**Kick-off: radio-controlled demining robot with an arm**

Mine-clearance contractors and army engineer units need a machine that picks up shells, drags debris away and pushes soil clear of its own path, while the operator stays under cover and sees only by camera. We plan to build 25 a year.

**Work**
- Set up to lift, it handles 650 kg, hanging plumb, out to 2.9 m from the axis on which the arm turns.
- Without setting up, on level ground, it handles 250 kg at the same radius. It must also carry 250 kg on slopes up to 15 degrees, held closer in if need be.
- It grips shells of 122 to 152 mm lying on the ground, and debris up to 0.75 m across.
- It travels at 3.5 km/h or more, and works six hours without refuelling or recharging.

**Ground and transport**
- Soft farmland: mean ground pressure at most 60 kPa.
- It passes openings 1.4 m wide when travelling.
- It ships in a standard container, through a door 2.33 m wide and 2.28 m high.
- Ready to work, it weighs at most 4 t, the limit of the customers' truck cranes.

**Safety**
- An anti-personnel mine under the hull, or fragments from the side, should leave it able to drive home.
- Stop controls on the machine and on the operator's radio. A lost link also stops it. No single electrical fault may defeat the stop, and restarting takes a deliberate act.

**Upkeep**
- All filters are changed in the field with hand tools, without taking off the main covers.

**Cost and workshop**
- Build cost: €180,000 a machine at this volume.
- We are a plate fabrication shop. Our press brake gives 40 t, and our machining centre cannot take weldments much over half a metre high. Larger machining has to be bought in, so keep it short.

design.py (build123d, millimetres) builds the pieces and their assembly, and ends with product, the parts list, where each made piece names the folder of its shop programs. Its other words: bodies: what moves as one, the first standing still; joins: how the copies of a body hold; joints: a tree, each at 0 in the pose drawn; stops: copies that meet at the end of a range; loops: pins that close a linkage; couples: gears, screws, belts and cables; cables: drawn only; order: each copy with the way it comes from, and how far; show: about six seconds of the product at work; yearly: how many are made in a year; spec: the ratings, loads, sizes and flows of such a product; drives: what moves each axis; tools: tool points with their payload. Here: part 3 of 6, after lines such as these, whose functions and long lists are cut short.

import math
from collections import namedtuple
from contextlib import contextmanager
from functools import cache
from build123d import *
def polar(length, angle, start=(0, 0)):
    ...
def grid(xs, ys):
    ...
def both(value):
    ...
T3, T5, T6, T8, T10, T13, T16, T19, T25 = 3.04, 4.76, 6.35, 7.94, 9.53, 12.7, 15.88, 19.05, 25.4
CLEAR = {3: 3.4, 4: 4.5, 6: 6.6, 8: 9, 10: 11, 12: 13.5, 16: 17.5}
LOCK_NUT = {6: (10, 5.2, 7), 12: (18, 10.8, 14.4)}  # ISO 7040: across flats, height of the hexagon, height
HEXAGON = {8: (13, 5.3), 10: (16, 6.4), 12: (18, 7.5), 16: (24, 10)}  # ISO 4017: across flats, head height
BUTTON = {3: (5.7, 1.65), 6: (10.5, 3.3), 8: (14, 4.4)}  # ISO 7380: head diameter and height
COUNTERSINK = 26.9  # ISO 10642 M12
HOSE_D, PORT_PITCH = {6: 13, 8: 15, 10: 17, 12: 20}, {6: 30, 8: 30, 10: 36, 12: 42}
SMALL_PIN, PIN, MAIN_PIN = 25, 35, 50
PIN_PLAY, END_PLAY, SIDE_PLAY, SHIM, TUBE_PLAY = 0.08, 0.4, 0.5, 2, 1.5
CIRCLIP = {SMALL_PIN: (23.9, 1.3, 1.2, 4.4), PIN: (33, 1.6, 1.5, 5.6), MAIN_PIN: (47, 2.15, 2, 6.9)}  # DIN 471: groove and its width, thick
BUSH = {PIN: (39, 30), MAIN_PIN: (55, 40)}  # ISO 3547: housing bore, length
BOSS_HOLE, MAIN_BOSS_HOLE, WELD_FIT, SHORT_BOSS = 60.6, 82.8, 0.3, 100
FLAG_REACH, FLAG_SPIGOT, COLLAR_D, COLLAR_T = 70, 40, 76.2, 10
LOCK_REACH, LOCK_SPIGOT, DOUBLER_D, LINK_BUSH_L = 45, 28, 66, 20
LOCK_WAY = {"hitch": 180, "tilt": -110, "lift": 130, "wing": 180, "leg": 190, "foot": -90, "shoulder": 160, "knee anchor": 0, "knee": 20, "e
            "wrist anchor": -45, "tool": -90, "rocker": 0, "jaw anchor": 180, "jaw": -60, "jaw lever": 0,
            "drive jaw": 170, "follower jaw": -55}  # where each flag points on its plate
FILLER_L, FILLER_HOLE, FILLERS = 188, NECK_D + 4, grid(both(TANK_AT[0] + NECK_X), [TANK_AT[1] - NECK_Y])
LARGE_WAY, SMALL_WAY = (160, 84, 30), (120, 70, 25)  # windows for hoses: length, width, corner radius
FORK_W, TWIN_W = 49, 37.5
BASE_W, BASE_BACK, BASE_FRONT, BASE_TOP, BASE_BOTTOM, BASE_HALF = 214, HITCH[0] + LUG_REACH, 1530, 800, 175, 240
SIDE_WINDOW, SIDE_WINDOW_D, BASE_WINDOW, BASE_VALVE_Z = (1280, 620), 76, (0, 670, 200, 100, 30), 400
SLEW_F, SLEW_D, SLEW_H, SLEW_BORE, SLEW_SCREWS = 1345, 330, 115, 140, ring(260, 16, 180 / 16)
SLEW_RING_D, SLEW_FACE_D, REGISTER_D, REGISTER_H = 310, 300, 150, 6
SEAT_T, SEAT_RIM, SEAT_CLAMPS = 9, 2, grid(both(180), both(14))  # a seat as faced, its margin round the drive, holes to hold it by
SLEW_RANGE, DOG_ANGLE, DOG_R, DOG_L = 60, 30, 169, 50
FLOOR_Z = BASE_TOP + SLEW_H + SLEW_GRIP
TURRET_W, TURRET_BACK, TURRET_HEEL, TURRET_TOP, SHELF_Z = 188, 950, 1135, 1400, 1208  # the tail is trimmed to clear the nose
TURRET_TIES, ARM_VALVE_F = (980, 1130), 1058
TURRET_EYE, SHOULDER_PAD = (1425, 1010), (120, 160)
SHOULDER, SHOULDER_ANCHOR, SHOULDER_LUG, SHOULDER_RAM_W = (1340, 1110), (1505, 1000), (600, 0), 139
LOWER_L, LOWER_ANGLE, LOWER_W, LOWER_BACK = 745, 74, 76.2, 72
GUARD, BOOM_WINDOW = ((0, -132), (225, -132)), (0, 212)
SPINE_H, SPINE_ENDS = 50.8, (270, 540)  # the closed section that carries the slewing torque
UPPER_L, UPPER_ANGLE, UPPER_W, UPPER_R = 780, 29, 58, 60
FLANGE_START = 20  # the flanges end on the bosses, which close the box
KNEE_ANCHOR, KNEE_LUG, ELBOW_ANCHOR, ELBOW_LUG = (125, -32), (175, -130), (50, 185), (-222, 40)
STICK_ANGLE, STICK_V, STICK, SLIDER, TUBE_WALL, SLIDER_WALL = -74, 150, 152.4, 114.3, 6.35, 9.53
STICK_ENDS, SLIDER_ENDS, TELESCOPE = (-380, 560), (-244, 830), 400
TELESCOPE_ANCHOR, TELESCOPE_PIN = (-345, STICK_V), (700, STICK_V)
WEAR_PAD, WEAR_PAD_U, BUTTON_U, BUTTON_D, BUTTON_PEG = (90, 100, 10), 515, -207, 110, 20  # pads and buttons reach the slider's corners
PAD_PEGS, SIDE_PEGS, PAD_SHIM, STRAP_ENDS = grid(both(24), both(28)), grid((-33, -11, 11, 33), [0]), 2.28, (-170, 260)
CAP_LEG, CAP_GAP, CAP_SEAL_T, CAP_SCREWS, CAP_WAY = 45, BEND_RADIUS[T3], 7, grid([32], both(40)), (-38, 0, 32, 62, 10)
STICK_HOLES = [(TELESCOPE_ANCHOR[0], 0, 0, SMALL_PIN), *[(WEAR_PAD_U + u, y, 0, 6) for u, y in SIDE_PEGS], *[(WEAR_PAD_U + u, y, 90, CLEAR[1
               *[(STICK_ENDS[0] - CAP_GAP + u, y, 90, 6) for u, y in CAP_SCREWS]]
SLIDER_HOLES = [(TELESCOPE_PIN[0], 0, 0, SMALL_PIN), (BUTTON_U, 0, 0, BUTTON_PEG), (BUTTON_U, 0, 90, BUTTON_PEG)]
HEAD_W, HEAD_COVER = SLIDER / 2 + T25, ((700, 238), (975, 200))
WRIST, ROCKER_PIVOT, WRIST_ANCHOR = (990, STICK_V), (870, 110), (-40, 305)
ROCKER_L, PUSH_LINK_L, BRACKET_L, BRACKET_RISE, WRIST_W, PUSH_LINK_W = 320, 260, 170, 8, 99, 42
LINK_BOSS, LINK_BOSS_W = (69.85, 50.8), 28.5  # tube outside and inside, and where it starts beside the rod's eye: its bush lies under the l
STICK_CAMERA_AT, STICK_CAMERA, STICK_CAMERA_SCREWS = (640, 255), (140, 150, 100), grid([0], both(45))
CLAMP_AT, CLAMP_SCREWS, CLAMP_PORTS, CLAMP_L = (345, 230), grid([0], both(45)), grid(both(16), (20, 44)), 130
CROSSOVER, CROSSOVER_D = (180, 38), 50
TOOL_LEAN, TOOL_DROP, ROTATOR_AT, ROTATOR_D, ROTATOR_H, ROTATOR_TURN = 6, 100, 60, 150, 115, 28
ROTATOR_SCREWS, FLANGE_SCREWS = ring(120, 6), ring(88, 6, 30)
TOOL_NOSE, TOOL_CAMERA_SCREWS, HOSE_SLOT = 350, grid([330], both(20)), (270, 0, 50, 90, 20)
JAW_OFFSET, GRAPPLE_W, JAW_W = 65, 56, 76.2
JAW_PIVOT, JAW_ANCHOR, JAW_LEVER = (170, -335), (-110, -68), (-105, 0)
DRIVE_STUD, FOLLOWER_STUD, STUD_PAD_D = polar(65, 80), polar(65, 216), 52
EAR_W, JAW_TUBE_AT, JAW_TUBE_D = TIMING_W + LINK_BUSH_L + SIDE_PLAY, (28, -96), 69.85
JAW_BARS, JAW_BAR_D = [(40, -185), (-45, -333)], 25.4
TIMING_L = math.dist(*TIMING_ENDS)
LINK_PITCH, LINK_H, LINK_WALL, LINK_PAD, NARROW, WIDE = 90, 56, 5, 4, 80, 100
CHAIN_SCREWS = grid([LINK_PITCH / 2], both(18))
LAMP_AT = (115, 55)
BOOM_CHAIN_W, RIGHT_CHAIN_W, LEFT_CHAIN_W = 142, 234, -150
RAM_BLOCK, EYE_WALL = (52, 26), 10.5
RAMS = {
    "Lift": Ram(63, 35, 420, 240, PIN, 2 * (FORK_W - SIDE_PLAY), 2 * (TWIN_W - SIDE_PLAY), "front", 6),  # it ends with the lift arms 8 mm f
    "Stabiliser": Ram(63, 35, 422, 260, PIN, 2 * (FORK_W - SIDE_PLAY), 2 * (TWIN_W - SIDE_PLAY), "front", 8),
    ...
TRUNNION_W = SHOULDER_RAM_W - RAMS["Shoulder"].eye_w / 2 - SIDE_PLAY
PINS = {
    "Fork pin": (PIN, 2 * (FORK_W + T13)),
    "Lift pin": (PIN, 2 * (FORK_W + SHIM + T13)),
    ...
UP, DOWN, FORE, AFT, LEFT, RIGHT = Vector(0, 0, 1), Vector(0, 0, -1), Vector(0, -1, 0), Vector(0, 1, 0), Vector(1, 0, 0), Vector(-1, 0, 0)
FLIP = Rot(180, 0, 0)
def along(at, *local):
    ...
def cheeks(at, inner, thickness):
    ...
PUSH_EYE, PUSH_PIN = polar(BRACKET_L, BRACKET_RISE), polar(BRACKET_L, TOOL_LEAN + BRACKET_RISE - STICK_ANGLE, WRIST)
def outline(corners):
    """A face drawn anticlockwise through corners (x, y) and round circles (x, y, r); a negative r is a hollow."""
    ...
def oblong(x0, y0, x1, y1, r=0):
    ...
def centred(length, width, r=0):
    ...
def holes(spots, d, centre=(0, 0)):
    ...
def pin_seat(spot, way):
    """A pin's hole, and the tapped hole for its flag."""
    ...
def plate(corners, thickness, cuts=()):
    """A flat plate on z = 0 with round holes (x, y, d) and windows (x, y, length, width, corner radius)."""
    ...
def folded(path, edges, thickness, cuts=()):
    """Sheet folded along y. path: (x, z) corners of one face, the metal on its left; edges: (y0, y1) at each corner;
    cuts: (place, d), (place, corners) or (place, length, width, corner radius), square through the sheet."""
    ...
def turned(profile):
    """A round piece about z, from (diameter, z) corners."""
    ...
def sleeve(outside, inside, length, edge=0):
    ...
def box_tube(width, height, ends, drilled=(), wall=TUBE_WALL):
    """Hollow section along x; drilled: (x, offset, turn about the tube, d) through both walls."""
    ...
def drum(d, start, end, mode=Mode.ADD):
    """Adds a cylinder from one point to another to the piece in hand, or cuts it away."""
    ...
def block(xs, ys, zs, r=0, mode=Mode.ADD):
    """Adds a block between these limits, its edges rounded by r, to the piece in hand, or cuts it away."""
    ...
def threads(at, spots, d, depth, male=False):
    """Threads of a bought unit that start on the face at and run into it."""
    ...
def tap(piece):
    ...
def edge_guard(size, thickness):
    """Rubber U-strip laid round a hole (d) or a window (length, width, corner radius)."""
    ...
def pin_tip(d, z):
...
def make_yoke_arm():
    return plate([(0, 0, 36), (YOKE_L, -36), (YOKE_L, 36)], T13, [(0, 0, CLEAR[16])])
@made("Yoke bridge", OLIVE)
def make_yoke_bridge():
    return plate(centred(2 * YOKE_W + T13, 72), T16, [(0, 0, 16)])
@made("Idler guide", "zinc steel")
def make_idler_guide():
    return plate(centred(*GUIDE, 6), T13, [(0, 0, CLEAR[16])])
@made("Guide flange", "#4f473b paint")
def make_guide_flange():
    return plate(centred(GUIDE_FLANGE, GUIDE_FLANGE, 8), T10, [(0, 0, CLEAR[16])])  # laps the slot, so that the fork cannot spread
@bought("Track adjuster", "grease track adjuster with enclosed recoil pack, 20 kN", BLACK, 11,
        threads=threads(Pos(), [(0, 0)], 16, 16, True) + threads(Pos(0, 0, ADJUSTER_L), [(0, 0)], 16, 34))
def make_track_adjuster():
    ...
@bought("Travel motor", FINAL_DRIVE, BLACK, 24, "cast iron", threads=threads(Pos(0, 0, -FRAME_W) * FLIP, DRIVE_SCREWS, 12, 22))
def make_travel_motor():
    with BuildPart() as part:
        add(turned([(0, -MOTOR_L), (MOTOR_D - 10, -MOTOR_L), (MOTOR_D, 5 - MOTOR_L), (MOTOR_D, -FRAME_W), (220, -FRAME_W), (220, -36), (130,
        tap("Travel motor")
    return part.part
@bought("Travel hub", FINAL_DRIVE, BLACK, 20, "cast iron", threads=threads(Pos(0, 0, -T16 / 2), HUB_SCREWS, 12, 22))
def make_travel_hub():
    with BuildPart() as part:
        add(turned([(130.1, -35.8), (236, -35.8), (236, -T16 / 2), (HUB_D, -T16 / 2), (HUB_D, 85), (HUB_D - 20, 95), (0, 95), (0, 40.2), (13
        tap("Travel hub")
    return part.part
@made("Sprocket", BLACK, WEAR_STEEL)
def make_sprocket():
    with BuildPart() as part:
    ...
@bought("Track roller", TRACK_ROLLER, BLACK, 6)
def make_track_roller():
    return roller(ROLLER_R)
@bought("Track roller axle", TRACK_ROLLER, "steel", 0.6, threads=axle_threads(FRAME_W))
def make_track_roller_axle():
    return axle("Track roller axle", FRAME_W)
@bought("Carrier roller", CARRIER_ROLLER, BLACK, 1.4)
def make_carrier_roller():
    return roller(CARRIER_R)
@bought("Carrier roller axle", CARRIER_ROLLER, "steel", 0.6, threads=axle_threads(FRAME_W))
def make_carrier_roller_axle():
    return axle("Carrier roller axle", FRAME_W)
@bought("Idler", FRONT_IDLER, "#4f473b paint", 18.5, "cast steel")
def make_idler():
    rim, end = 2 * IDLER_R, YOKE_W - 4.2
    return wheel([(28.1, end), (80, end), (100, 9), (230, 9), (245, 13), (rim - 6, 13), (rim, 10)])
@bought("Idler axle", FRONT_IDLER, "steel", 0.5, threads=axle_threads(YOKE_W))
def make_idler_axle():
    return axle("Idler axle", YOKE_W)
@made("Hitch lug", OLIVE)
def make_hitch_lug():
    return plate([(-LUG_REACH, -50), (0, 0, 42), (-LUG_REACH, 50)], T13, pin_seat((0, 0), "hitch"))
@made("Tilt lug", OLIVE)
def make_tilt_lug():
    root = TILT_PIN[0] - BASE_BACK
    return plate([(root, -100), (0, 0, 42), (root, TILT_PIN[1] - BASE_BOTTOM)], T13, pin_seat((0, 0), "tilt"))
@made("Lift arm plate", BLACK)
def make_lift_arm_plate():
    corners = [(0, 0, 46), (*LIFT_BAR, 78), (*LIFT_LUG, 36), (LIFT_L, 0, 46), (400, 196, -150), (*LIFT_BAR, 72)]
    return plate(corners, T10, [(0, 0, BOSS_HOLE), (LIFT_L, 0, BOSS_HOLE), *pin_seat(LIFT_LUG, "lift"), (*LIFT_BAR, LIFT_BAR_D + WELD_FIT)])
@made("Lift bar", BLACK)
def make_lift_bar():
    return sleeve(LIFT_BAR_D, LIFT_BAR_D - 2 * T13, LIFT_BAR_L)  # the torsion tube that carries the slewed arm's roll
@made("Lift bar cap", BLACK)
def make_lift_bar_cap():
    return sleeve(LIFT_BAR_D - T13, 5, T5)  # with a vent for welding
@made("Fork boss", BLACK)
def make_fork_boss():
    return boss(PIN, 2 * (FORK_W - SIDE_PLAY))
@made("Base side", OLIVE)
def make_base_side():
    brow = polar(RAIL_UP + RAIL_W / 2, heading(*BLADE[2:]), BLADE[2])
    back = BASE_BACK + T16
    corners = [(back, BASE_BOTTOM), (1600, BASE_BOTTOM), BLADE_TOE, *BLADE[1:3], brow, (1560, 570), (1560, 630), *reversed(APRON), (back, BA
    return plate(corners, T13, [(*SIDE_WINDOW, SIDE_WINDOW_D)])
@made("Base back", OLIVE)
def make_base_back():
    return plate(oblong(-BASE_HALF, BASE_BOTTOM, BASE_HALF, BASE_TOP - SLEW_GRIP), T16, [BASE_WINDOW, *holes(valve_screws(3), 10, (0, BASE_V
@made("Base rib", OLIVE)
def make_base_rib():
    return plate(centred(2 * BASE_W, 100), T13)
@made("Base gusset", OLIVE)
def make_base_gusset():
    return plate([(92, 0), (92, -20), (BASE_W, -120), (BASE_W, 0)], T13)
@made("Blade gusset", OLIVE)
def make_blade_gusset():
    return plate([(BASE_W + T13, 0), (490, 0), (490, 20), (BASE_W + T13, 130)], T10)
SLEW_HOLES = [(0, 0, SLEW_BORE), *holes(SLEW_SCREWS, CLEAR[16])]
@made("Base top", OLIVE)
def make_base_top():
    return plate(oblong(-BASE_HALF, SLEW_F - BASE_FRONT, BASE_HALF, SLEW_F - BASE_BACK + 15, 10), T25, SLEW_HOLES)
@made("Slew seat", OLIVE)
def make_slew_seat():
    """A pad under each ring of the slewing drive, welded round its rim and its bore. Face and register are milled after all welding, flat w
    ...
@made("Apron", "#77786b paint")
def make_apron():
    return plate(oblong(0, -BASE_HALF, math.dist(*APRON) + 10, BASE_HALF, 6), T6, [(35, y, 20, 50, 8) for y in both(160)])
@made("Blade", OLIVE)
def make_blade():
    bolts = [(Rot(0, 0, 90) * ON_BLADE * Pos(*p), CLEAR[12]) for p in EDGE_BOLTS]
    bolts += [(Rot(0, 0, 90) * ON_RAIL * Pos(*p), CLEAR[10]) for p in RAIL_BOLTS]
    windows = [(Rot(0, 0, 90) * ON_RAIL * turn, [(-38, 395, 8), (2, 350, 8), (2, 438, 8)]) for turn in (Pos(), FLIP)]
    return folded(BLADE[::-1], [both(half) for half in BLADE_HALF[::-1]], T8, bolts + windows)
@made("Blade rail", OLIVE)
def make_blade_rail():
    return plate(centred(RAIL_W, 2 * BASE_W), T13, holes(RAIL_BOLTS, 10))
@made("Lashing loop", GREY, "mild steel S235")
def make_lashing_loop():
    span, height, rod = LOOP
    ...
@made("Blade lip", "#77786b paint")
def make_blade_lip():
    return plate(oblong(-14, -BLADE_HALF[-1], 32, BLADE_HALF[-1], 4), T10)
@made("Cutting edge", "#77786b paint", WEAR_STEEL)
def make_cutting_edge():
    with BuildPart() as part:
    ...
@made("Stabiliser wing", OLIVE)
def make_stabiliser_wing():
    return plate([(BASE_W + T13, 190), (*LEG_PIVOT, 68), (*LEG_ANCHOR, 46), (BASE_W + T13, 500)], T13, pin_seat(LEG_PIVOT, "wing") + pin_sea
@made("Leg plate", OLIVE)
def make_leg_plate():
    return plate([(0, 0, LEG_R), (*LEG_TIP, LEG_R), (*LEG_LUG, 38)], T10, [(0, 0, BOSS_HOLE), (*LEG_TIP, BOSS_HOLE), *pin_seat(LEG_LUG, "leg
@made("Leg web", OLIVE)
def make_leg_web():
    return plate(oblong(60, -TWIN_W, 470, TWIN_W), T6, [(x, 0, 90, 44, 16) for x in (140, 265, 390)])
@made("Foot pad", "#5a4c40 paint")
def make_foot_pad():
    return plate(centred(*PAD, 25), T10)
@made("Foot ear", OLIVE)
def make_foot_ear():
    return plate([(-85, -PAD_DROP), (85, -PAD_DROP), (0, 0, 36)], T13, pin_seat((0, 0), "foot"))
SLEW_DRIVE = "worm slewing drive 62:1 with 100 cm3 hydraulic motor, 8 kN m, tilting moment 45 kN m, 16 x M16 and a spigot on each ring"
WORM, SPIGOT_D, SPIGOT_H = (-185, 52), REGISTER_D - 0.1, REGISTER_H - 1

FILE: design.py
@bought("Slew housing", SLEW_DRIVE, OLIVE, 44, "cast iron", threads=threads(FLIP, SLEW_SCREWS, 16, 32))
def make_slew_housing():
    x, z = WORM
    with BuildPart() as part:
        add(turned([(0, -SPIGOT_H), (SPIGOT_D - 2, -SPIGOT_H), (SPIGOT_D, 1 - SPIGOT_H), (SPIGOT_D, 0), (SLEW_FACE_D, 0), (SLEW_D, 3), (SLEW_D, SLEW_H - 28), (0, SLEW_H - 28)]))
        drum(90, (x, -150, z), (x, 130, z))
        block((x - 42, x + 42), (125, 270), (z - 42, z + 42), 10)  # orbital motor
        drum(SLEW_BORE, (0, 0, -SPIGOT_H), (0, 0, SLEW_H), Mode.SUBTRACT)
        drum(220.1, (0, 0, 40), (0, 0, SLEW_H), Mode.SUBTRACT)
        tap("Slew housing")
    return part.part


@bought("Slew ring", SLEW_DRIVE, BLACK, 22, threads=threads(Pos(0, 0, SLEW_H), SLEW_SCREWS, 16, 27.8))
def make_slew_ring():
    top = SLEW_H + SPIGOT_H
    with BuildPart() as part:
        add(turned([(SLEW_BORE, 40.1), (220, 40.1), (220, SLEW_H - 27.8), (SLEW_RING_D, SLEW_H - 27.8), (SLEW_RING_D, SLEW_H - 3),
                    (SLEW_FACE_D, SLEW_H), (SPIGOT_D, SLEW_H), (SPIGOT_D, top - 1), (SPIGOT_D - 2, top), (SLEW_BORE, top)]))
        tap("Slew ring")
    return part.part


@made("Slew stop", OLIVE)
def make_slew_stop():
    return plate([(0, -SEAT_T), (80, -SEAT_T), (30, SLEW_H - 12), (0, SLEW_H - 12)], T25)  # stalls the drive at the end of its range


@made("Slew dog", BLACK)
def make_slew_dog():
    return plate(oblong(-DOG_L / 2, SLEW_H - 40, DOG_L / 2, SLEW_H + SEAT_T), T25)


# ---------------------------------------------------------------- turret and booms
@made("Turret floor", BLACK)
def make_turret_floor():
    half = TURRET_W + T13 + 12
    return plate(oblong(-half, SLEW_F - BASE_FRONT, half, SLEW_F - TURRET_HEEL + 12, 10), T25, SLEW_HOLES)


@made("Turret cheek", OLIVE)
def make_turret_cheek():
    corners = [(TURRET_HEEL, FLOOR_Z), (1520, FLOOR_Z), (*SHOULDER_ANCHOR, 44), (*SHOULDER, 68), (1290, TURRET_TOP - 20, 20), (TURRET_BACK, TURRET_TOP), (TURRET_BACK, SHELF_Z - T13)]
    return plate(corners, T13, [(*SHOULDER, MAIN_PIN), *pin_seat(SHOULDER_ANCHOR, "shoulder"), (*polar(FLAG_REACH, 180, SHOULDER), 10)])


@made("Turret lug", BLACK)
def make_turret_lug():
    foot = FLOOR_Z - SHOULDER_ANCHOR[1]
    return plate([(-62, foot), (22, foot), (0, 0, 38)], T13, [(0, 0, PIN)])


@made("Anchor doubler", OLIVE)
def make_anchor_doubler():
    return sleeve(DOUBLER_D, PIN, T16)  # widens the seat of a large cylinder's pin


@made("Shoulder pad", OLIVE)
def make_shoulder_pad():
    return plate(oblong(-SHOULDER_PAD[0] / 2, 50 - SHOULDER_PAD[1], SHOULDER_PAD[0] / 2, 50, 25), T10, [(0, 0, MAIN_PIN)])


@made("Valve shelf", OLIVE)
def make_valve_shelf():
    return plate(oblong(-TURRET_W, -70, TURRET_W, ARM_VALVE_F - TURRET_BACK - T6), T13, [(0, 0, 130, 50, 20), *holes(valve_screws(7), 10)])


@made("Turret back", OLIVE)
def make_turret_back():
    return plate(oblong(-TURRET_W, SHELF_Z - T13, TURRET_W, TURRET_TOP), T6)


@made("Turret tie", OLIVE)
def make_turret_tie():
    return plate(centred(2 * TURRET_W, 36), T10, holes(grid(both(140), [0]), 8))


@made("Valve lid", OLIVE)
def make_valve_lid():
    return plate(oblong(-TURRET_W - 10, -TURRET_TIES[1] - 20, TURRET_W + 10, -TURRET_BACK, 8), T3, holes(grid(both(140), [-f for f in TURRET_TIES]), CLEAR[8]))


@made("Lower boom side", BLACK)
def make_lower_boom_side():
    corners = [(0, 0, LOWER_BACK), *GUARD, (340, -85), (570, -125, 25), (LOWER_L, 0, LOWER_BACK)]
    cuts = [(0, 0, MAIN_BOSS_HOLE), (LOWER_L, 0, MAIN_PIN), (LOWER_L - FLAG_REACH, 0, 10), *pin_seat(KNEE_ANCHOR, "knee anchor"), (*SHOULDER_LUG, MAIN_BOSS_HOLE)]
    return plate(corners, T13, cuts)


@made("Lower boom back", BLACK)
def make_lower_boom_back():
    return plate(oblong(-LOWER_W, 40, LOWER_W, SPINE_ENDS[0] - T6), T10, [(*BOOM_WINDOW, *SMALL_WAY)])


@made("Boom spine", BLACK)
def make_boom_spine():
    return box_tube(SPINE_H, 2 * LOWER_W, SPINE_ENDS)


@made("Spine cap", BLACK)
def make_spine_cap():
    return plate(centred(SPINE_H, 2 * LOWER_W), T6)


@made("Boom guard", BLACK)
def make_boom_guard():
    return plate(oblong(0, -LOWER_W, math.dist(*GUARD), LOWER_W), T6)


@made("Shoulder boss", BLACK)
def make_shoulder_boss():
    return boss(MAIN_PIN, 2 * (TURRET_W - SIDE_PLAY))


@made("Trunnion boss", BLACK)
def make_trunnion_boss():
    return boss(MAIN_PIN, 2 * TRUNNION_W)


@made("Pin collar", BLACK)
def make_pin_collar():
    return sleeve(COLLAR_D, MAIN_PIN + 0.5, COLLAR_T, 1)


@made("Upper boom side", BLACK)
def make_upper_boom_side():
    corners = [(0, 0, UPPER_R), (*KNEE_LUG, 44), (430, -UPPER_R - 160, -150), (UPPER_L, 0, UPPER_R), (290, UPPER_R + 150, -150), (*ELBOW_ANCHOR, 42)]
    return plate(corners, T10, holes([(0, 0), (UPPER_L, 0)], MAIN_BOSS_HOLE) + pin_seat(KNEE_LUG, "knee") + pin_seat(ELBOW_ANCHOR, "elbow anchor"))


@made("Upper boom flange", BLACK)
def make_upper_boom_flange():
    return plate(oblong(FLANGE_START, -UPPER_W, UPPER_L - FLANGE_START, UPPER_W), T16)


@made("Boom boss", BLACK)
def make_boom_boss():
    return boss(MAIN_PIN, 150)


# ---------------------------------------------------------------- stick, telescope and wrist
@made("Stick tube", BLACK)
def make_stick_tube():
    return box_tube(STICK, STICK, STICK_ENDS, STICK_HOLES)


@made("Stick cap", BLACK)
def make_stick_cap():
    half = STICK / 2  # keeps rain out of the telescope
    cuts = [(Pos(x, y, u) * Rot(0, 90, 0), CLEAR[6]) for x in both(half) for u, y in CAP_SCREWS]
    return folded([(half, CAP_LEG), (half, 0), (-half, 0), (-half, CAP_LEG)], [both(half)] * 4, T3, [*cuts, (Pos(*CAP_WAY[:2]), *CAP_WAY[2:])])


@made("Cap seal", "black rubber", RUBBER)
def make_cap_seal():
    ways = holes(grid([0], both(PORT_PITCH[6] / 2)), HOSE_D[6], CAP_WAY[:2])
    return plate(centred(STICK - 2 * CAP_GAP, STICK, 2 * TUBE_WALL), CAP_SEAL_T, ways)  # squeezed 14% on the tube's end, it hugs the two hoses


def mouth_plate(thickness):
    """Backs a wear pad, and carries its load out to the tube's side walls."""
    return plate(centred(WEAR_PAD[0], STICK), thickness, holes(PAD_PEGS, 12))


@made("Lower mouth plate", BLACK)
def make_lower_mouth_plate():
    return mouth_plate(T19)


@made("Upper mouth plate", BLACK)
def make_upper_mouth_plate():
    return mouth_plate(T19)


@made("Mouth strap", BLACK)
def make_mouth_strap():
    """Backs a side pad, and closes the mouth plates to a collar. The pad's screw heads lie in its holes."""
    half = WEAR_PAD[0] / 2
    return plate(oblong(-half, T3 - STICK / 2 - T19, half, STICK / 2 + T19 - T3), T3, holes(SIDE_PEGS, 12))


@made("Stick cheek", "#3d3e3d paint")
def make_stick_cheek():
    corners = [(*ELBOW_LUG, 44), (0, 0, 68), (340, 60, 20), (345, 145, 15), (-245, 145, 15)]
    return plate(corners, T13, [(0, 0, MAIN_PIN), (-FLAG_REACH, 0, 10), *pin_seat(ELBOW_LUG, "elbow"), (*CROSSOVER, CROSSOVER_D)])


@made("Camera arm", BLACK)
def make_camera_arm():
    u, w = STICK_CAMERA_AT
    corners = [(380, 0), (465, 0), (465, 92), (u + 16, 92), (u + 16, w + 65), (u - 16, w + 65), (u - 16, 150), (380, 150)]
    return plate(corners, T10, [(500, 122, 150, 20, 9), *holes(STICK_CAMERA_SCREWS, CLEAR[8], STICK_CAMERA_AT)])


@made("Slider tube", BLACK)
def make_slider_tube():
    return box_tube(SLIDER, SLIDER, SLIDER_ENDS, SLIDER_HOLES, SLIDER_WALL)


@made("Stick strap", BLACK)
def make_stick_strap():
    return plate(oblong(STRAP_ENDS[0], -57, STRAP_ENDS[1], 57, 20), T10)  # backs the wall that a wear button runs on


# The shims behind pads and buttons are drawn at their nominal gauge; the fitter picks up to 4.5 mm to suit the tubes, and again as the pads wear.
@made("Wear pad", "white plastic", ACETAL)
def make_wear_pad():
    return plate(centred(*WEAR_PAD[:2], 6), WEAR_PAD[2], holes(PAD_PEGS, 12.4))  # pegged by four screws that end 3 mm under its face


@made("Side pad", "white plastic", ACETAL)
def make_side_pad():
    return plate(centred(*WEAR_PAD[:2], 6), WEAR_PAD[2], holes(SIDE_PEGS, 6.4))


@made("Wear button", "white plastic", ACETAL)
def make_wear_button():
    peg, top = BUTTON_PEG - 0.1, WEAR_PAD[2]
    return turned([(0, -11), (peg - 2, -11), (peg, -10), (peg, 0), (BUTTON_D, 0), (BUTTON_D, top - 1), (BUTTON_D - 2, top), (0, top)])


@made("Pad shim", "zinc steel")
def make_pad_shim():
    return plate(centred(*WEAR_PAD[:2], 6), PAD_SHIM, holes(PAD_PEGS, 12.4) + holes(SIDE_PEGS, 6.4))


@made("Button shim", "zinc steel")
def make_button_shim():
    return sleeve(BUTTON_D, BUTTON_PEG + 0.2, PAD_SHIM)


@made("Head spacer", BLACK)
def make_head_spacer():
    return plate(oblong(-42, -34, 126, 34, 10), T25, [(0, 0, SMALL_PIN)])


@made("Head plate", "#3d3e3d paint")
def make_head_plate():
    corners = [(-50, 195, 30), (350, 45, -120), (520, 128, 50), (690, -122, -200), (*ROCKER_PIVOT, 46), (*WRIST, 62), (650, 374, -120), (470, 270, 50), (190, 380, -60),
               (95, 385, 20), (35, 394, 20), (*WRIST_ANCHOR, 44)]
    peg_way = (WEAR_PAD_U, STICK_V, 82, 16, 7.5)  # for the side pad's screws
    return plate(corners, T13, [*holes([WRIST, ROCKER_PIVOT], BOSS_HOLE), *pin_seat(WRIST_ANCHOR, "wrist anchor"), (*TELESCOPE_PIN, SMALL_PIN), *holes(CLAMP_SCREWS, 6, CLAMP_AT), peg_way])


@made("Head cover", "#3d3e3d paint")
def make_head_cover():
    return plate(oblong(0, -HEAD_W, math.dist(*HEAD_COVER), HEAD_W), T5)


@made("Head web", BLACK)
def make_head_web():
    corner = SLIDER / 2 - 2 * SLIDER_WALL
    return plate(centred(SLIDER - 6, 2 * HEAD_W), T6, holes(grid(both(corner), both(corner)), 2 * SLIDER_WALL))  # a drain in each corner of the bore


@made("Wrist boss", BLACK)
def make_wrist_boss():
    return boss(PIN, 2 * (WRIST_W - SIDE_PLAY))


@made("Link boss", BLACK)
def make_link_boss():
    return boss(MAIN_PIN, WRIST_W - SIDE_PLAY - LINK_BOSS_W, LINK_BOSS)


def link(length, ends, waist, thickness, cuts):
    return plate([(0, 0, ends[0]), (length / 2, -waist - 200, -200), (length, 0, ends[1]), (length / 2, waist + 200, -200)], thickness, cuts)


@made("Rocker", BLACK)
def make_rocker():
    return link(ROCKER_L, (34, 42), 18, T13, [*pin_seat((0, 0), "rocker"), (ROCKER_L, 0, MAIN_PIN), (ROCKER_L - FLAG_REACH, 0, 10)])


@made("Push link plate", BLACK)
def make_push_link_plate():
    return link(PUSH_LINK_L, (42, 48), 28, T13, [(0, 0, BOSS_HOLE), (PUSH_LINK_L, 0, LINK_BOSS[0] + WELD_FIT)])


@made("Push link web", BLACK)
def make_push_link_web():
    return plate(oblong(40, -PUSH_LINK_W, PUSH_LINK_L - 48, PUSH_LINK_W), T6, [(PUSH_LINK_L / 2 - 4, 0, 116, 30, 14)])


@made("Tool cheek", "#3d3e3d paint")
def make_tool_cheek():
    corners = [(0, 0, 38), (-15, -TOOL_DROP), (BRACKET_L + 60, -TOOL_DROP), (*PUSH_EYE, 40)]
    return plate(corners, T13, [*pin_seat((0, 0), "tool"), *pin_seat(PUSH_EYE, "tool"), (105, -40, 70, 40, 14)])


@made("Tool plate", "#3d3e3d paint")
def make_tool_plate():
    half = WRIST_W + T13 + 10
    corners = [(-28, -half), (BRACKET_L + 73, -half), (TOOL_NOSE, -45), (TOOL_NOSE, 45), (BRACKET_L + 73, half), (-28, half)]
    return plate(corners, T25, [HOSE_SLOT, *holes(ROTATOR_SCREWS, CLEAR[12], (ROTATOR_AT, 0)), *holes(TOOL_CAMERA_SCREWS, CLEAR[12])])


@bought("Hose coupling block", "four-way bulkhead hose coupling block DN6 and DN8", "zinc steel", 1.1)
def make_hose_coupling_block():
    with BuildPart() as part:
        add(plate(centred(30, 108, 5), 4, holes(CLAMP_SCREWS, CLEAR[6])))
        block(both(12), both(36), (0, 58))
        for y, z in CLAMP_PORTS:
            drum(19, (-CLAMP_L / 2, y, z), (CLAMP_L / 2, y, z))
    return part.part


# ---------------------------------------------------------------- rotator and grapple
ROTATOR = "rigid hydraulic rotator motor with two-way oil swivel and holding valve, endless, 900 N m, tilting moment 10 kN m"


@bought("Rotator case", ROTATOR, "#3d3e3d paint", 10, "cast iron", threads=threads(Pos(), ROTATOR_SCREWS, 12, 22))
def make_rotator_case():
    d = ROTATOR_D
    with BuildPart() as part:
        add(turned([(0, 0), (d, 0), (d, -38), (d - 6, -40), (d, -42), (d, -76), (d - 14, -85), (80.1, -85), (80.1, -30), (0, -30)]))
        block((60, 90), both(38), (-80, -16))  # port face
        tap("Rotator case")
    return part.part


@bought("Rotator flange", ROTATOR, "#3d3e3d paint", 4.5, threads=threads(FLIP, FLANGE_SCREWS, 12, 22))
def make_rotator_flange():
    with BuildPart() as part:
        add(turned([(0, 0), (122, 0), (122, ROTATOR_H - 85.2), (80, ROTATOR_H - 85.2), (80, ROTATOR_H - 30.2), (0, ROTATOR_H - 30.2)]))
        tap("Rotator flange")
    return part.part


GRAPPLE_ROOF = ((160, -95), (95, 0), (-220, 0), (-295, -88))


@made("Grapple side", "#3f4038 paint", WEAR_STEEL)
def make_grapple_side():
    x, y = JAW_PIVOT
    corners = [(-x, y, 48), (-120, -400), (52, -400), (x + JAW_LEVER[0], y, -24), (x, y, 48), (172, -230, 10), (80, -208, -12), *GRAPPLE_ROOF,
               (-210, -125), (-195, -195), (-72, -207.5, -12.5), (-155, -230, 10)]
    return plate(corners, T10, [(x, y, BOSS_HOLE), (-x, y, BOSS_HOLE), *pin_seat(JAW_ANCHOR, "jaw anchor")])


@made("Grapple top", "#3f4038 paint")
def make_grapple_top():
    return plate(oblong(GRAPPLE_ROOF[2][0] + JAW_OFFSET, -GRAPPLE_W, GRAPPLE_ROOF[1][0] + JAW_OFFSET, GRAPPLE_W), T25, holes(FLANGE_SCREWS, CLEAR[12]))


@made("Grapple end", "#3f4038 paint")
def make_grapple_end():
    return plate(oblong(22, -GRAPPLE_W, 108, GRAPPLE_W), T6)


@made("Jaw boss", BLACK)
def make_jaw_boss():
    return boss(PIN, 150)

def jaw(shoulder, cuts):
    teeth = [(-48, -70), (-34, -80), (-40, -98), (-24, -106), (-28, -124), (-13, -132), (-18, -150), (-8, -160)]
    notch = [(-82, -317), (-112, -303), (-114, -310), (-145, -339, -34)]  # its two lips clamp a shell of 122 to 152
    corners = [(-145, -388, 4), (-100, -350, 42), (-120, -170, 215), (5, 66, 42), *shoulder, *teeth, (-163, -185, -153), *notch]
    return plate(corners, T13, [(0, 0, PIN), (*JAW_TUBE_AT, JAW_TUBE_D + WELD_FIT), *holes(JAW_BARS, JAW_BAR_D + WELD_FIT), *cuts])


@made("Drive jaw plate", "#2f322d paint", WEAR_STEEL)
def make_drive_jaw_plate():
    return jaw([(*JAW_LEVER, 38)], [*pin_seat(JAW_LEVER, "jaw lever"), (*DRIVE_STUD, PIN)])


@made("Follower jaw plate", "#2f322d paint", WEAR_STEEL)
def make_follower_jaw_plate():
    return jaw([(*FOLLOWER_STUD, 31)], [(*FOLLOWER_STUD, PIN)])


@made("Jaw bar", "#2f322d paint")
def make_jaw_bar():
    return sleeve(JAW_BAR_D, 0, 2 * (JAW_W + T13))


# Each timing stud is a pin in double shear, between a jaw plate and an ear. One tube through the jaw carries both its ears
@made("Jaw tube", "#2f322d paint")
def make_jaw_tube():
    return sleeve(JAW_TUBE_D, JAW_TUBE_D - 2 * T10, 2 * (EAR_W + T16))


@made("Jaw tube cap", "#2f322d paint")
def make_jaw_tube_cap():
    return sleeve(JAW_TUBE_D - T10, 4, T3)  # with a vent for welding


def jaw_ear(corners, stud, way):
    return plate(corners, T16, [*pin_seat((0, 0), "jaw"), *pin_seat(stud, way), (*JAW_TUBE_AT, JAW_TUBE_D + WELD_FIT)])


@made("Drive jaw ear", "#2f322d paint")
def make_drive_jaw_ear():
    flag = polar(LOCK_REACH, LOCK_WAY["drive jaw"], DRIVE_STUD)
    return jaw_ear([(*JAW_TUBE_AT, 52), (*DRIVE_STUD, 35), (*flag, 13), (0, 0, 42)], DRIVE_STUD, "drive jaw")


@made("Follower jaw ear", "#2f322d paint")
def make_follower_jaw_ear():
    return jaw_ear([(*JAW_TUBE_AT, 52), (0, 0, 35), (*FOLLOWER_STUD, 33)], FOLLOWER_STUD, "follower jaw")


@made("Stud pad", "#2f322d paint")
def make_stud_pad():
    return sleeve(STUD_PAD_D, PIN, T10)  # keeps the link clear of the rod pin's flag


@made("Jaw stud", "steel", PIN_STEEL)
def make_jaw_stud():
    return lug_pin("Jaw stud")


@made("Timing link", "#3d3e3d paint")
def make_timing_link():
    necks = (45, TIMING_L - 45)  # they pass the jaws' pivot pins
    corners = [(0, 0, 33), *[(x, -64, -40) for x in necks], (TIMING_L, 0, 33), *[(x, 64, -40) for x in reversed(necks)]]
    return plate(corners, T19, holes([(0, 0), (TIMING_L, 0)], BUSH[PIN][0]))


# ---------------------------------------------------------------- energy chains
def chain_link(width, name=None):
    """A closed link: its nose and pins at x = 0 lie between the cheeks of the link before."""
    r, half = LINK_H / 2, width / 2
    with BuildPart() as part:
        with BuildSketch():
            add(outline([(0, 0, r), (LINK_PITCH, 0, r)]))
        extrude(amount=half, both=True)
        with BuildSketch(Pos(LINK_PITCH, 0)):
            Circle(r + 0.5)
            Rectangle(44, 2 * LINK_H)
        extrude(amount=half - LINK_WALL, both=True, mode=Mode.SUBTRACT)
        with BuildSketch(Plane.XY.offset(half), Plane.XY.offset(-half)):
            Circle(r + 0.5)
            Rectangle(44, 2 * LINK_H)
        extrude(amount=LINK_WALL + 0.3, both=True, mode=Mode.SUBTRACT)
        drum(16, (0, 0, -half), (0, 0, half))
        drum(16.2, (LINK_PITCH, 0, -half), (LINK_PITCH, 0, half), Mode.SUBTRACT)
        block((-r, LINK_PITCH + r), both(r - LINK_WALL), both(half - 2 * LINK_WALL), mode=Mode.SUBTRACT)
        block((-r, 14), (-r, 0), both(half - 2 * LINK_WALL), mode=Mode.SUBTRACT)
        if name:
            for lid in both(1):
                block((LINK_PITCH / 2 - 20, LINK_PITCH / 2 + 20), (r * lid, (r + LINK_PAD) * lid), both(half - 2 * LINK_WALL))
            tap(name)
    return part.part


CHAIN_THREADS = [t for turn in both(90) for t in threads(Rot(turn, 0, 0) * Pos(0, 0, LINK_H / 2 + LINK_PAD), CHAIN_SCREWS, 6, LINK_WALL + LINK_PAD)]


@bought("Boom chain link", "closed energy chain 80 x 56, pitch 90", "#2b2d33 plastic", 0.16, "PA6-GF30")
def make_boom_chain_link():
    return chain_link(NARROW)


@bought("Boom chain end", "closed energy chain 80 x 56, end link with steel thread inserts", "#2b2d33 plastic", 0.18, "PA6-GF30", threads=CHAIN_THREADS)
def make_boom_chain_end():
    return chain_link(NARROW, "Boom chain end")


@bought("Stick chain link", "closed energy chain 100 x 56, pitch 90", "#33363f plastic", 0.19, "PA6-GF30")
def make_stick_chain_link():
    return chain_link(WIDE)


@bought("Stick chain end", "closed energy chain 100 x 56, end link with steel thread inserts", "#33363f plastic", 0.21, "PA6-GF30", threads=CHAIN_THREADS)
def make_stick_chain_end():
    return chain_link(WIDE, "Stick chain end")


def chain_bracket(reach, beyond, tab=(), cuts=()):
    """A flat bar that stands out from a side plate, reach from the chain's middle."""
    x = LINK_PITCH / 2
    return plate([(x - 22, -reach), (x + 22, -reach), *(tab or [(x + 16, beyond - 6, 6)]), (x - 16, beyond - 6, 6)], T8, [*holes(CHAIN_SCREWS, CLEAR[6]), *cuts])


@made("Boom chain bracket", BLACK)
def make_boom_chain_bracket():
    return chain_bracket(BOOM_CHAIN_W - LOWER_W - T13, NARROW / 2)


@made("Upper chain bracket", BLACK)
def make_upper_chain_bracket():
    return chain_bracket(BOOM_CHAIN_W - UPPER_W - T10, NARROW / 2)


@made("Right chain bracket", GREY)
def make_right_chain_bracket():
    return chain_bracket(RIGHT_CHAIN_W - LOWER_W - T13, WIDE / 2)


@made("Head chain bracket", GREY)
def make_head_chain_bracket():
    return chain_bracket(RIGHT_CHAIN_W - HEAD_W - T13, WIDE / 2)


@made("Left chain bracket", GREY)
def make_left_chain_bracket():
    return chain_bracket(-LEFT_CHAIN_W - LOWER_W - T13, WIDE / 2)


@made("Lamp bracket", GREY)
def make_lamp_bracket():
    return chain_bracket(-LEFT_CHAIN_W - HEAD_W - T13, LAMP_AT[1] + 18, [(LINK_PITCH / 2 + 22, LAMP_AT[1] - 18), (*LAMP_AT, 18)], [(*LAMP_AT, 8)])


@made("Chain ear", BLACK)
def make_chain_ear():
    return plate([(500, LOWER_BACK), (600, LOWER_BACK), (553, 100, 14)], T13)


@made("Chain post", BLACK)
def make_chain_post():
    return plate([(295, UPPER_R), (390, UPPER_R), (360, 148, 12), (320, 118, 12)], T10)


# ---------------------------------------------------------------- edge guards where hoses pass a plate
@bought("Bulkhead guard", "rubber edge strip for 13 mm plate, 440 mm long", "black rubber", 0.03, "rubber EPDM")
def make_bulkhead_guard():
    return edge_guard(LARGE_WAY, T13)


@bought("Window guard", "rubber edge strip for 10 mm plate, 340 mm long", "black rubber", 0.02, "rubber EPDM")
def make_window_guard():
    return edge_guard(SMALL_WAY, T10)


@bought("Base back guard", "rubber edge strip for 16 mm plate, 550 mm long", "black rubber", 0.04, "rubber EPDM")
def make_base_back_guard():
    return edge_guard(BASE_WINDOW[2:], T16)


@bought("Base side guard", "rubber edge strip for 13 mm plate, 240 mm long", "black rubber", 0.017, "rubber EPDM")
def make_base_side_guard():
    return edge_guard([SIDE_WINDOW_D], T13)


@bought("Crossover guard", "rubber edge strip for 13 mm plate, 160 mm long", "black rubber", 0.011, "rubber EPDM")
def make_crossover_guard():
    return edge_guard([CROSSOVER_D], T13)


@bought("Tool plate guard", "rubber edge strip for 25 mm plate, 250 mm long", "black rubber", 0.025, "rubber EPDM")
def make_tool_plate_guard():
    return edge_guard(HOSE_SLOT[2:], T25)


@bought("Filler grommet", "rubber edge strip for 5 mm plate, 230 mm long", "black rubber", 0.012, "rubber EPDM")
def make_filler_grommet():
    return edge_guard([FILLER_HOLE], T5)


# ---------------------------------------------------------------- cylinders
def ram_sizes(ram):
    """Outside diameter of the barrel, diameter of the eyes, and where the barrel starts."""
    eye = ram.pin + 2 * EYE_WALL
    return ram.bore + (15 if ram.bore >= 80 else 10), eye, eye / 2 + (16 if ram.bore >= 100 else 10)


def ram_block(ram):
    """Length of the valve block, its height over the barrel, and its width."""
    pitch = PORT_PITCH[ram.line]
    return RAM_BLOCK[0], RAM_BLOCK[1] if ram.ports == "top" else pitch - 4, 2 * pitch - 4


def block_start(ram):
    neck = ram_sizes(ram)[2]
    return ram.closed - neck - 14 - RAM_BLOCK[0] if ram.at_gland else neck + 6


def ram_barrel(kind):
    ram = RAMS[kind]
    tube, eye, neck = ram_sizes(ram)
    front, (length, height, width) = ram.closed - neck - 8, ram_block(ram)
    with BuildPart() as part:
        drum(tube, (neck, 0, 0), (front, 0, 0))
        chamfer(part.edges().filter_by(GeomType.CIRCLE), 3)
        drum(eye, (0, 0, -ram.base_w / 2), (0, 0, ram.base_w / 2))
        block((0, neck), both(eye / 2 - 8), both(min(ram.bore - 12, ram.base_w - 2) / 2))
        block((block_start(ram), block_start(ram) + length), (0, tube / 2 + height), both(width / 2))  # load-holding valve
        drum(8, (neck + 10, tube / 2 + 3, 0), (front - 25, tube / 2 + 3, 0))  # steel pipe from the valve to the far chamber
        drum(ram.bore, (neck + 12, 0, 0), (front - 25, 0, 0), Mode.SUBTRACT)
        drum(ram.rod + 0.1, (front - 25, 0, 0), (front, 0, 0), Mode.SUBTRACT)
        Cylinder(ram.pin / 2 + 0.05, ram.base_w, mode=Mode.SUBTRACT)
    return part.part


def ram_rod(kind):
    ram = RAMS[kind]
    pin, neck = ram.eye_pin or ram.pin, ram_sizes(ram)[2]
    eye, tail = pin + 2 * EYE_WALL, neck + 12 - ram.closed
    with BuildPart() as part:
        drum(eye, (0, 0, -ram.eye_w / 2), (0, 0, ram.eye_w / 2))
        drum(ram.rod, (tail, 0, 0), (-pin / 2, 0, 0))
        drum(ram.bore - 0.1, (tail, 0, 0), (-neck - 33 - ram.stroke, 0, 0))  # piston and stop tube
        Cylinder(pin / 2 + 0.05, ram.eye_w, mode=Mode.SUBTRACT)
    return part.part


def ram_part(kind, part, **more):
    ram = RAMS[kind]
    # The wrist's reliefs keep the rotator's screws below their proof load, also when the booms press on a held wrist
    holding = "vented load-holding valve with reliefs at 90 bar (bore side) and 120 bar (rod side)" if kind == "Wrist" else "load-holding valve"
    sold_as = f"hydraulic cylinder {ram.bore}/{ram.rod} x {ram.stroke}, built to length, with {holding} and bushed eyes, 250 bar"
    tube, eye, _ = ram_sizes(ram)
    section, width = (tube**2 - ram.bore**2, ram.base_w) if part == "barrel" else (ram.rod**2, ram.eye_w)
    kg = (section * (ram.closed - 80) + ram.bore**2 * 45 + (eye**2 - ram.pin**2) * width) * math.pi / 4 * 7.85e-6
    return bought(f"{kind} {part}", sold_as, BLACK if part == "barrel" else "chrome", round(kg, 1), **more)


@ram_part("Lift", "barrel")
def make_lift_barrel():
    return ram_barrel("Lift")


@ram_part("Lift", "rod")
def make_lift_rod():
    return ram_rod("Lift")


@ram_part("Stabiliser", "barrel")
def make_stabiliser_barrel():
    return ram_barrel("Stabiliser")


@ram_part("Stabiliser", "rod")
def make_stabiliser_rod():
    return ram_rod("Stabiliser")


@ram_part("Tilt", "barrel")
def make_tilt_barrel():
    return ram_barrel("Tilt")


@ram_part("Tilt", "rod")
def make_tilt_rod():
    return ram_rod("Tilt")


@ram_part("Shoulder", "barrel")
def make_shoulder_barrel():
    return ram_barrel("Shoulder")


@ram_part("Shoulder", "rod")
def make_shoulder_rod():
    return ram_rod("Shoulder")


@ram_part("Knee", "barrel")
def make_knee_barrel():
    return ram_barrel("Knee")


def on_nipple(kind, angle):
    ram = RAMS[kind]
    return Rot(0, 0, angle) * Pos((ram.eye_pin or ram.pin) / 2 + EYE_WALL, 0) * Rot(0, 90, 0)


ON_NIPPLE = {"Knee": on_nipple("Knee", -90), "Wrist": on_nipple("Wrist", 45)}


def greased_rod(kind):
    with BuildPart() as part:
        add(ram_rod(kind))
        tap(f"{kind} rod")
    return part.part


@ram_part("Knee", "rod", threads=threads(ON_NIPPLE["Knee"], [(0, 0)], 6, 8))
def make_knee_rod():
    return greased_rod("Knee")


@ram_part("Elbow", "barrel")
def make_elbow_barrel():
    return ram_barrel("Elbow")


@ram_part("Elbow", "rod")
def make_elbow_rod():
    return ram_rod("Elbow")


@ram_part("Telescope", "barrel")
def make_telescope_barrel():
    return ram_barrel("Telescope")


@ram_part("Telescope", "rod")
def make_telescope_rod():
    return ram_rod("Telescope")


@ram_part("Wrist", "barrel")
def make_wrist_barrel():
    ram = RAMS["Wrist"]
    with BuildPart() as part:
        add(ram_barrel("Wrist"))
        block((ram.closed - 100, ram.closed - 60), (ram.bore / 2 + 1, ram.bore / 2 + 30), both(14), 3)  # the pipe's fitting at the gland
    return part.part


@ram_part("Wrist", "rod", threads=threads(ON_NIPPLE["Wrist"], [(0, 0)], 6, 8))
def make_wrist_rod():
    return greased_rod("Wrist")


@ram_part("Jaw", "barrel")
def make_jaw_barrel():
    return ram_barrel("Jaw")


@ram_part("Jaw", "rod")
def make_jaw_rod():
    return ram_rod("Jaw")


# ---------------------------------------------------------------- pins and fasteners
@made("Fork pin", "steel", PIN_STEEL)
def make_fork_pin():
    return lug_pin("Fork pin")


@made("Lift pin", "steel", PIN_STEEL)
def make_lift_pin():
    return lug_pin("Lift pin")


@made("Hitch pin", "steel", PIN_STEEL)
def make_hitch_pin():
    return lug_pin("Hitch pin")


@made("Twin pin", "steel", PIN_STEEL)
def make_twin_pin():
    return lug_pin("Twin pin")


@made("Anchor pin", "steel", PIN_STEEL)
def make_anchor_pin():
    return lug_pin("Anchor pin")


@made("Trunnion pin", "steel", PIN_STEEL)
def make_trunnion_pin():
    return headed_pin("Trunnion pin")


@made("Boom pin", "steel", PIN_STEEL)
def make_boom_pin():
    return lug_pin("Boom pin")


@made("Upper boom pin", "steel", PIN_STEEL)
def make_upper_boom_pin():
    return lug_pin("Upper boom pin")


@made("Wrist pin", "steel", PIN_STEEL)
def make_wrist_pin():
    return lug_pin("Wrist pin")


@made("Rocker pin", "steel", PIN_STEEL)
def make_rocker_pin():
    return lug_pin("Rocker pin", clipped=True)  # the circlip keeps the far rocker on


@made("Wrist rod pin", "steel", PIN_STEEL)
def make_wrist_rod_pin():
    return turned([*spigot(FLAG_SPIGOT, T8), (MAIN_PIN - PIN_PLAY, 0), *pin_tip(MAIN_PIN, -PINS["Wrist rod pin"][1])])


@made("Jaw pin", "steel", PIN_STEEL)
def make_jaw_pin():
    return lug_pin("Jaw pin")


@made("Head pin", "steel", PIN_STEEL)
def make_head_pin():
    return lug_pin("Head pin")


@made("Grapple pin", "steel", PIN_STEEL)
def make_grapple_pin():
    return lug_pin("Grapple pin")


@made("Telescope base pin", "steel", PIN_STEEL)
def make_telescope_base_pin():
    return headed_pin("Telescope base pin")


@made("Telescope rod pin", "steel", PIN_STEEL)
def make_telescope_rod_pin():
    return headed_pin("Telescope rod pin")


@made("Shoulder pin", "steel", PIN_STEEL)
def make_shoulder_pin():
    return flag_pin(2 * (TURRET_W + T13))


@made("Main pin", "steel", PIN_STEEL)
def make_main_pin():
    return flag_pin(2 * (LOWER_W + T13))


@made("Pin flag", BLACK)
def make_pin_flag():
    return plate([(0, 0, 34), (FLAG_REACH, 0, 16)], T8, [(0, 0, FLAG_SPIGOT + WELD_FIT), (FLAG_REACH, 0, CLEAR[10])])


@made("Lock flag", BLACK)
def make_lock_flag():
    return plate([(0, 0, 21), (LOCK_REACH, 0, 11)], T5, [(0, 0, LOCK_SPIGOT + WELD_FIT), (LOCK_REACH, 0, CLEAR[8])])


@bought("Shim 25", "shim ring DIN 988 25 x 35, stacked to suit, nominally 1.5", "steel", 0.005)
def make_shim_25():
    return sleeve(35, SMALL_PIN + 0.1, TUBE_PLAY)


@bought("Shim 35", "shim ring DIN 988 35 x 45, stacked to suit, nominally 2", "steel", 0.01)
def make_shim_35():
    return sleeve(45, PIN + 0.1, SHIM)


@bought("Link bush", "wrapped composite bush 35 x 39 x 20", "tin-plated steel", 0.035, "mild steel strip with sintered bronze and PTFE lining")
def make_link_bush():
    return sleeve(BUSH[PIN][0], PIN, LINK_BUSH_L, 0.4)


@bought("Grease nipple", "grease nipple M6, DIN 71412 A, with dust cap", "red plastic", 0.005, threads=threads(Pos(), [(0, 0)], 6, 6, True))
def make_grease_nipple():
    return turned([(0, -6), (6, -6), (6, 0), (20, 0), (20, 2), (14, 3), (14, 12), (10, 14), (0, 14)])


@bought("Bush 35", "wrapped composite bush 35 x 39 x 30", "tin-plated steel", 0.052, "mild steel strip with sintered bronze and PTFE lining")
def make_bush_35():
    return sleeve(BUSH[PIN][0], PIN, BUSH[PIN][1], 0.4)


@bought("Bush 50", "wrapped composite bush 50 x 55 x 40", "tin-plated steel", 0.124, "mild steel strip with sintered bronze and PTFE lining")
def make_bush_50():
    return sleeve(BUSH[MAIN_PIN][0], MAIN_PIN, BUSH[MAIN_PIN][1], 0.5)


def circlip(d):
    groove, _, thickness, lug_h = CIRCLIP[d]
    with BuildPart() as part:
        with BuildSketch():
            with Locations((0, 0.14 * lug_h)):
                Circle(groove / 2 + 0.56 * lug_h)
            with Locations((0, -groove / 2)):
                RectangleRounded(14, 2 * lug_h - 1, 1.5)
                Rectangle(4.5, 3 * lug_h, mode=Mode.SUBTRACT)
            Circle(groove / 2, mode=Mode.SUBTRACT)
            with Locations(*grid(both(4.6), [-groove / 2 - 0.35 * lug_h])):
                Circle(1, mode=Mode.SUBTRACT)
        extrude(amount=thickness)
    return part.part


@bought("Circlip 25", "shaft circlip DIN 471 25 x 1.2, groove 23.9 x 1.3", "blackened spring steel", 0.002, "spring steel", flexible=True)
def make_circlip_25():
    return circlip(SMALL_PIN)


@bought("Circlip 35", "shaft circlip DIN 471 35 x 1.5, groove 33 x 1.6", "blackened spring steel", 0.004, "spring steel", flexible=True)
def make_circlip_35():
    return circlip(PIN)


@bought("Circlip 50", "shaft circlip DIN 471 50 x 2, groove 47 x 2.15", "blackened spring steel", 0.01, "spring steel", flexible=True)
def make_circlip_50():
    return circlip(MAIN_PIN)


def hex_bolt(d, length):
    with BuildPart() as part:
        with BuildSketch():
            RegularPolygon(HEXAGON[d][0] / 2, 6, major_radius=False)
        extrude(amount=HEXAGON[d][1])
        drum(d, (0, 0, -length), (0, 0, 0))
    return part.part


def socket_screw(d, length, head, key):
    top = head[-1][1]
    with BuildPart() as part:
        add(turned([(0, -length), (d, -length), *head, (0, top)]))
        with BuildSketch(Plane.XY.offset(top)):
            RegularPolygon(key / 2, 6, major_radius=False)
        extrude(amount=-0.4 * d, mode=Mode.SUBTRACT)
    return part.part


def cap_screw(d, length):
    head, key = {4: (7, 3), 8: (13, 6), 12: (18, 10), 16: (24, 14)}[d]
    return socket_screw(d, length, [(d, 0), (head, 0), (head, d)], key)


def button_screw(d, length):
    head, height = BUTTON[d]
    return socket_screw(d, length, [(d, 0), (head, 0), (head, 0.2 * height), (0.85 * head, 0.6 * height), (0.5 * head, height)], round(0.63 * d))


@bought("Bolt M8x12", "ISO4017 M8x12")
def make_bolt_m8x12():
    return hex_bolt(8, 12)


@bought("Bolt M8x16", "ISO4017 M8x16")
def make_bolt_m8x16():
    return hex_bolt(8, 16)


@bought("Bolt M10x20", "ISO4017 M10x20")
def make_bolt_m10x20():
    return hex_bolt(10, 20)


@bought("Bolt M12x30", "ISO4017 M12x30")
def make_bolt_m12x30():
    return hex_bolt(12, 30)


@bought("Bolt M16x25", "ISO4017 M16x25")
def make_bolt_m16x25():
    return hex_bolt(16, 25)


@bought("Bolt M16x30", "ISO4017 M16x30")
def make_bolt_m16x30():
    return hex_bolt(16, 30)


@bought("Bolt M16x45", "ISO4017 M16x45")
def make_bolt_m16x45():
    return hex_bolt(16, 45)


@bought("Screw M3x8", "ISO7380 M3x8")
def make_screw_m3x8():
    return button_screw(3, 8)


@bought("Screw M4x12", "ISO4762 M4x12")
def make_screw_m4x12():
    return cap_screw(4, 12)


@bought("Screw M6x12", "ISO7380 M6x12")
def make_screw_m6x12():
    return button_screw(6, 12)


@bought("Screw M6x16", "ISO7380 M6x16")
def make_screw_m6x16():
    return button_screw(6, 16)


@bought("Screw M6x20", "ISO7380 M6x20")
def make_screw_m6x20():
    return button_screw(6, 20)


@bought("Screw M8x12", "ISO7380 M8x12")
def make_screw_m8x12():
    return button_screw(8, 12)


@bought("Screw M8x16", "ISO7380 M8x16")
def make_screw_m8x16():
    return button_screw(8, 16)


@bought("Screw M8x20", "ISO4762 M8x20")
def make_screw_m8x20():
    return cap_screw(8, 20)


@bought("Screw M12x35", "ISO4762 M12x35")
def make_screw_m12x35():
    return cap_screw(12, 35)


@bought("Screw M12x45", "ISO4762 M12x45", grade="12.9")
def make_screw_m12x45():
    return cap_screw(12, 45)  # class 12.9; at the rotator tightened crosswise to 120 N m for 60 kN


@bought("Screw M16x55", "ISO4762 M16x55")
def make_screw_m16x55():
    return cap_screw(16, 55)


@bought("Screw M16x60", "ISO4762 M16x60", grade="10.9")
def make_screw_m16x60():
    return cap_screw(16, 60)  # class 10.9, tightened crosswise to 280 N m for 110 kN


@bought("Edge screw", "ISO10642 M12x40")
def make_edge_screw():
    return socket_screw(12, 40, [(12, (12 - COUNTERSINK) / 2), (COUNTERSINK, 0)], 8)


def lock_nut(d):
    flats, hexagon, height = LOCK_NUT[d]
    with BuildPart() as part:
        with BuildSketch():
            RegularPolygon(flats / 2, 6, major_radius=False)
        extrude(amount=hexagon)
        drum(0.9 * flats, (0, 0, 0), (0, 0, height))
        Hole(d / 2)
    return part.part


@bought("Nut M6", "ISO7040 M6")
def make_nut_m6():
    return lock_nut(6)


@bought("Nut M12", "ISO7040 M12")
def make_nut_m12():
    return lock_nut(12)

# ---------------------------------------------------------------- putting it together
AT = {name: [] for name in PIECES}
BODIES, JOINS, JOINTS, STOPS, LOOPS, COUPLES, DRIVES, ORDER, RAM_AT, CHAINS = {"hull": []}, [], [], [], [], [], [], [], {}, {}
BENCH = [(ORDER, "hull")]
SMALL_PARTS = ("Bolt", "Screw", "Edge screw", "Nut", "Circlip", "Bush", "Link bush", "Grease nipple", "Shim")
HANDS = {"left": 1, "right": -1}


def place(piece, at, body=None):
    AT[piece].append(at)
    name = f"{piece}-{len(AT[piece])}"
    BODIES.setdefault(body or BENCH[-1][1], []).append(name)
    return name


def step(names, way):
    """way: the side that they come from (as long as the move, or of length 1), a list of moves outward, or a word for what is laid in place."""
    if isinstance(way, Vector):
        piece = names[0].rpartition("-")[0]
        travel = PINS[piece][1] + 10 if piece in PINS else 65 if piece.startswith("Screw M16") else 50 if piece.startswith(SMALL_PARTS) else 600
        how = {"from": way.normalized(), "travel": way.length if way.length > 2 else travel}
    else:
        how = {"in_place": way} if isinstance(way, str) else {"path": way}
    BENCH[-1][0].append({"put": names, **how})


def put(piece, places, way=None, body=None, **joins):
    """Fits copies one by one, along their own z unless a way is given, and joins each to the copies named."""
    names = []
    for at in places if isinstance(places, list) else [places]:
        names.append(place(piece, at, body))
        step(names[-1:], along(at, 0, 0, 1) if way is None else way)
        JOINS.extend([names[-1], other, kind] for kind, others in joins.items() for other in others)
    return names


def screw(piece, at, spots, rise, body=None, reached=()):
    """reached: the further moves out of a closed room."""
    step([place(piece, at * Pos(*spot, rise), body) for spot in spots], [along(at, 0, 0, 50), *reached] if reached else along(at, 0, 0, 1))


def unit(parts, way):
    """A bought unit: (piece, place, body) for each of its parts."""
    names = [place(*part) for part in parts]
    step(names, way)
    return names


@contextmanager
def group(name, way, body=None):
    """What is built on the bench, and then fitted as one."""
    BENCH.append(([], body or BENCH[-1][1]))
    yield
    steps, _ = BENCH.pop()
    BENCH[-1][0].append({"group": name, "steps": steps})
    step(["@" + name], way)


def hinge(name, on, moves, at, limits=None, **more):
    JOINTS.append({"name": name, "type": "hinge", "on": on, "moves": moves, "at": at.position, "axis": along(at, 0, 0, 1), **({"range": limits} if limits else {}), **more})


def slide(name, on, moves, at, limits):
    JOINTS.append({"name": name, "type": "slide", "on": on, "moves": moves, "at": at.position, "axis": along(at, 1, 0, 0), "range": limits})


def loop(a, b, at):
    LOOPS.append({"between": [a, b], "at": at.position, "axis": along(at, 0, 0, 1)})


def drive(joint, by, rated, peak, speed):
    # Only the tracks have friction brakes: worms hold slew and camera, and load-holding valves the rest
    DRIVES.append({"joint": joint, "by": by[:2], "rated": rated, "peak": peak, "speed": speed, "brake": True})


def clip(d, at, body):
    put(f"Circlip {d}", at * Pos(0, 0, -END_PLAY - 0.05) * FLIP, along(at, 0, 0, -10), body)


def pin(piece, at, body, play=0):
    d, grip = PINS[piece]
    put(piece, at * Pos(0, 0, (grip - play) / 2), body=body)
    if play:
        put("Shim 25", at * FLIP * Pos(0, 0, (grip - play) / 2), body=body)
    clip(d, at * Pos(0, 0, -(grip + play) / 2), body)


def locked_pin(piece, at, way, body, side=-1):
    """A pin with a welded flag, pushed in from one side of its lugs and screwed to the nearer one."""
    grip = PINS[piece][1]
    at = at * Rot(0, 0, LOCK_WAY[way]) * (FLIP if side < 0 else Pos()) * Pos(0, 0, grip / 2)
    with group(f"{piece.lower()} {len(AT[piece]) + 1}", along(at, 0, 0, grip + 15), body):
        put("Lock flag", at, weld=put(piece, at))
    screw("Screw M8x16", at, [(LOCK_REACH, 0)], T5, body)


def doublers(at, inner, plates, way):
    """Rings inside both lugs of a pin."""
    for spot, side in zip(cheeks(at, inner - T16, T16), plates):
        put("Anchor doubler", spot, way * 120, weld=[side])


def shims(at, body, way):
    put("Shim 35", cheeks(at, FORK_W, SHIM), way * 100, body)


def main_pin(piece, at, outside, body):
    """A pin with a welded flag, pushed in from the robot's left and locked by one bolt."""
    at = at * Rot(0, 180, 0) * Pos(0, 0, outside)
    with group(f"{body} pin", LEFT, body):
        put("Pin flag", at, weld=put(piece, at))
    screw("Bolt M10x20", at, [(FLAG_REACH, 0)], T8, body)


def bushes(d, at, half, bosses):
    # The bushes are sold oversize for an H7 seat.
    for end, holder in zip((Pos(), FLIP), bosses * 2):
        put(f"Bush {d}", at * end * Pos(0, 0, half - BUSH[d][1]), press=[holder])


def bossed(piece, d, places, half, plates):
    """Welds bosses through the plates, then presses in their bushes."""
    names = [put(piece, at * Pos(0, 0, -half), weld=plates) for at in places]
    for at, name in zip(places, names):
        bushes(d, at, half, name)
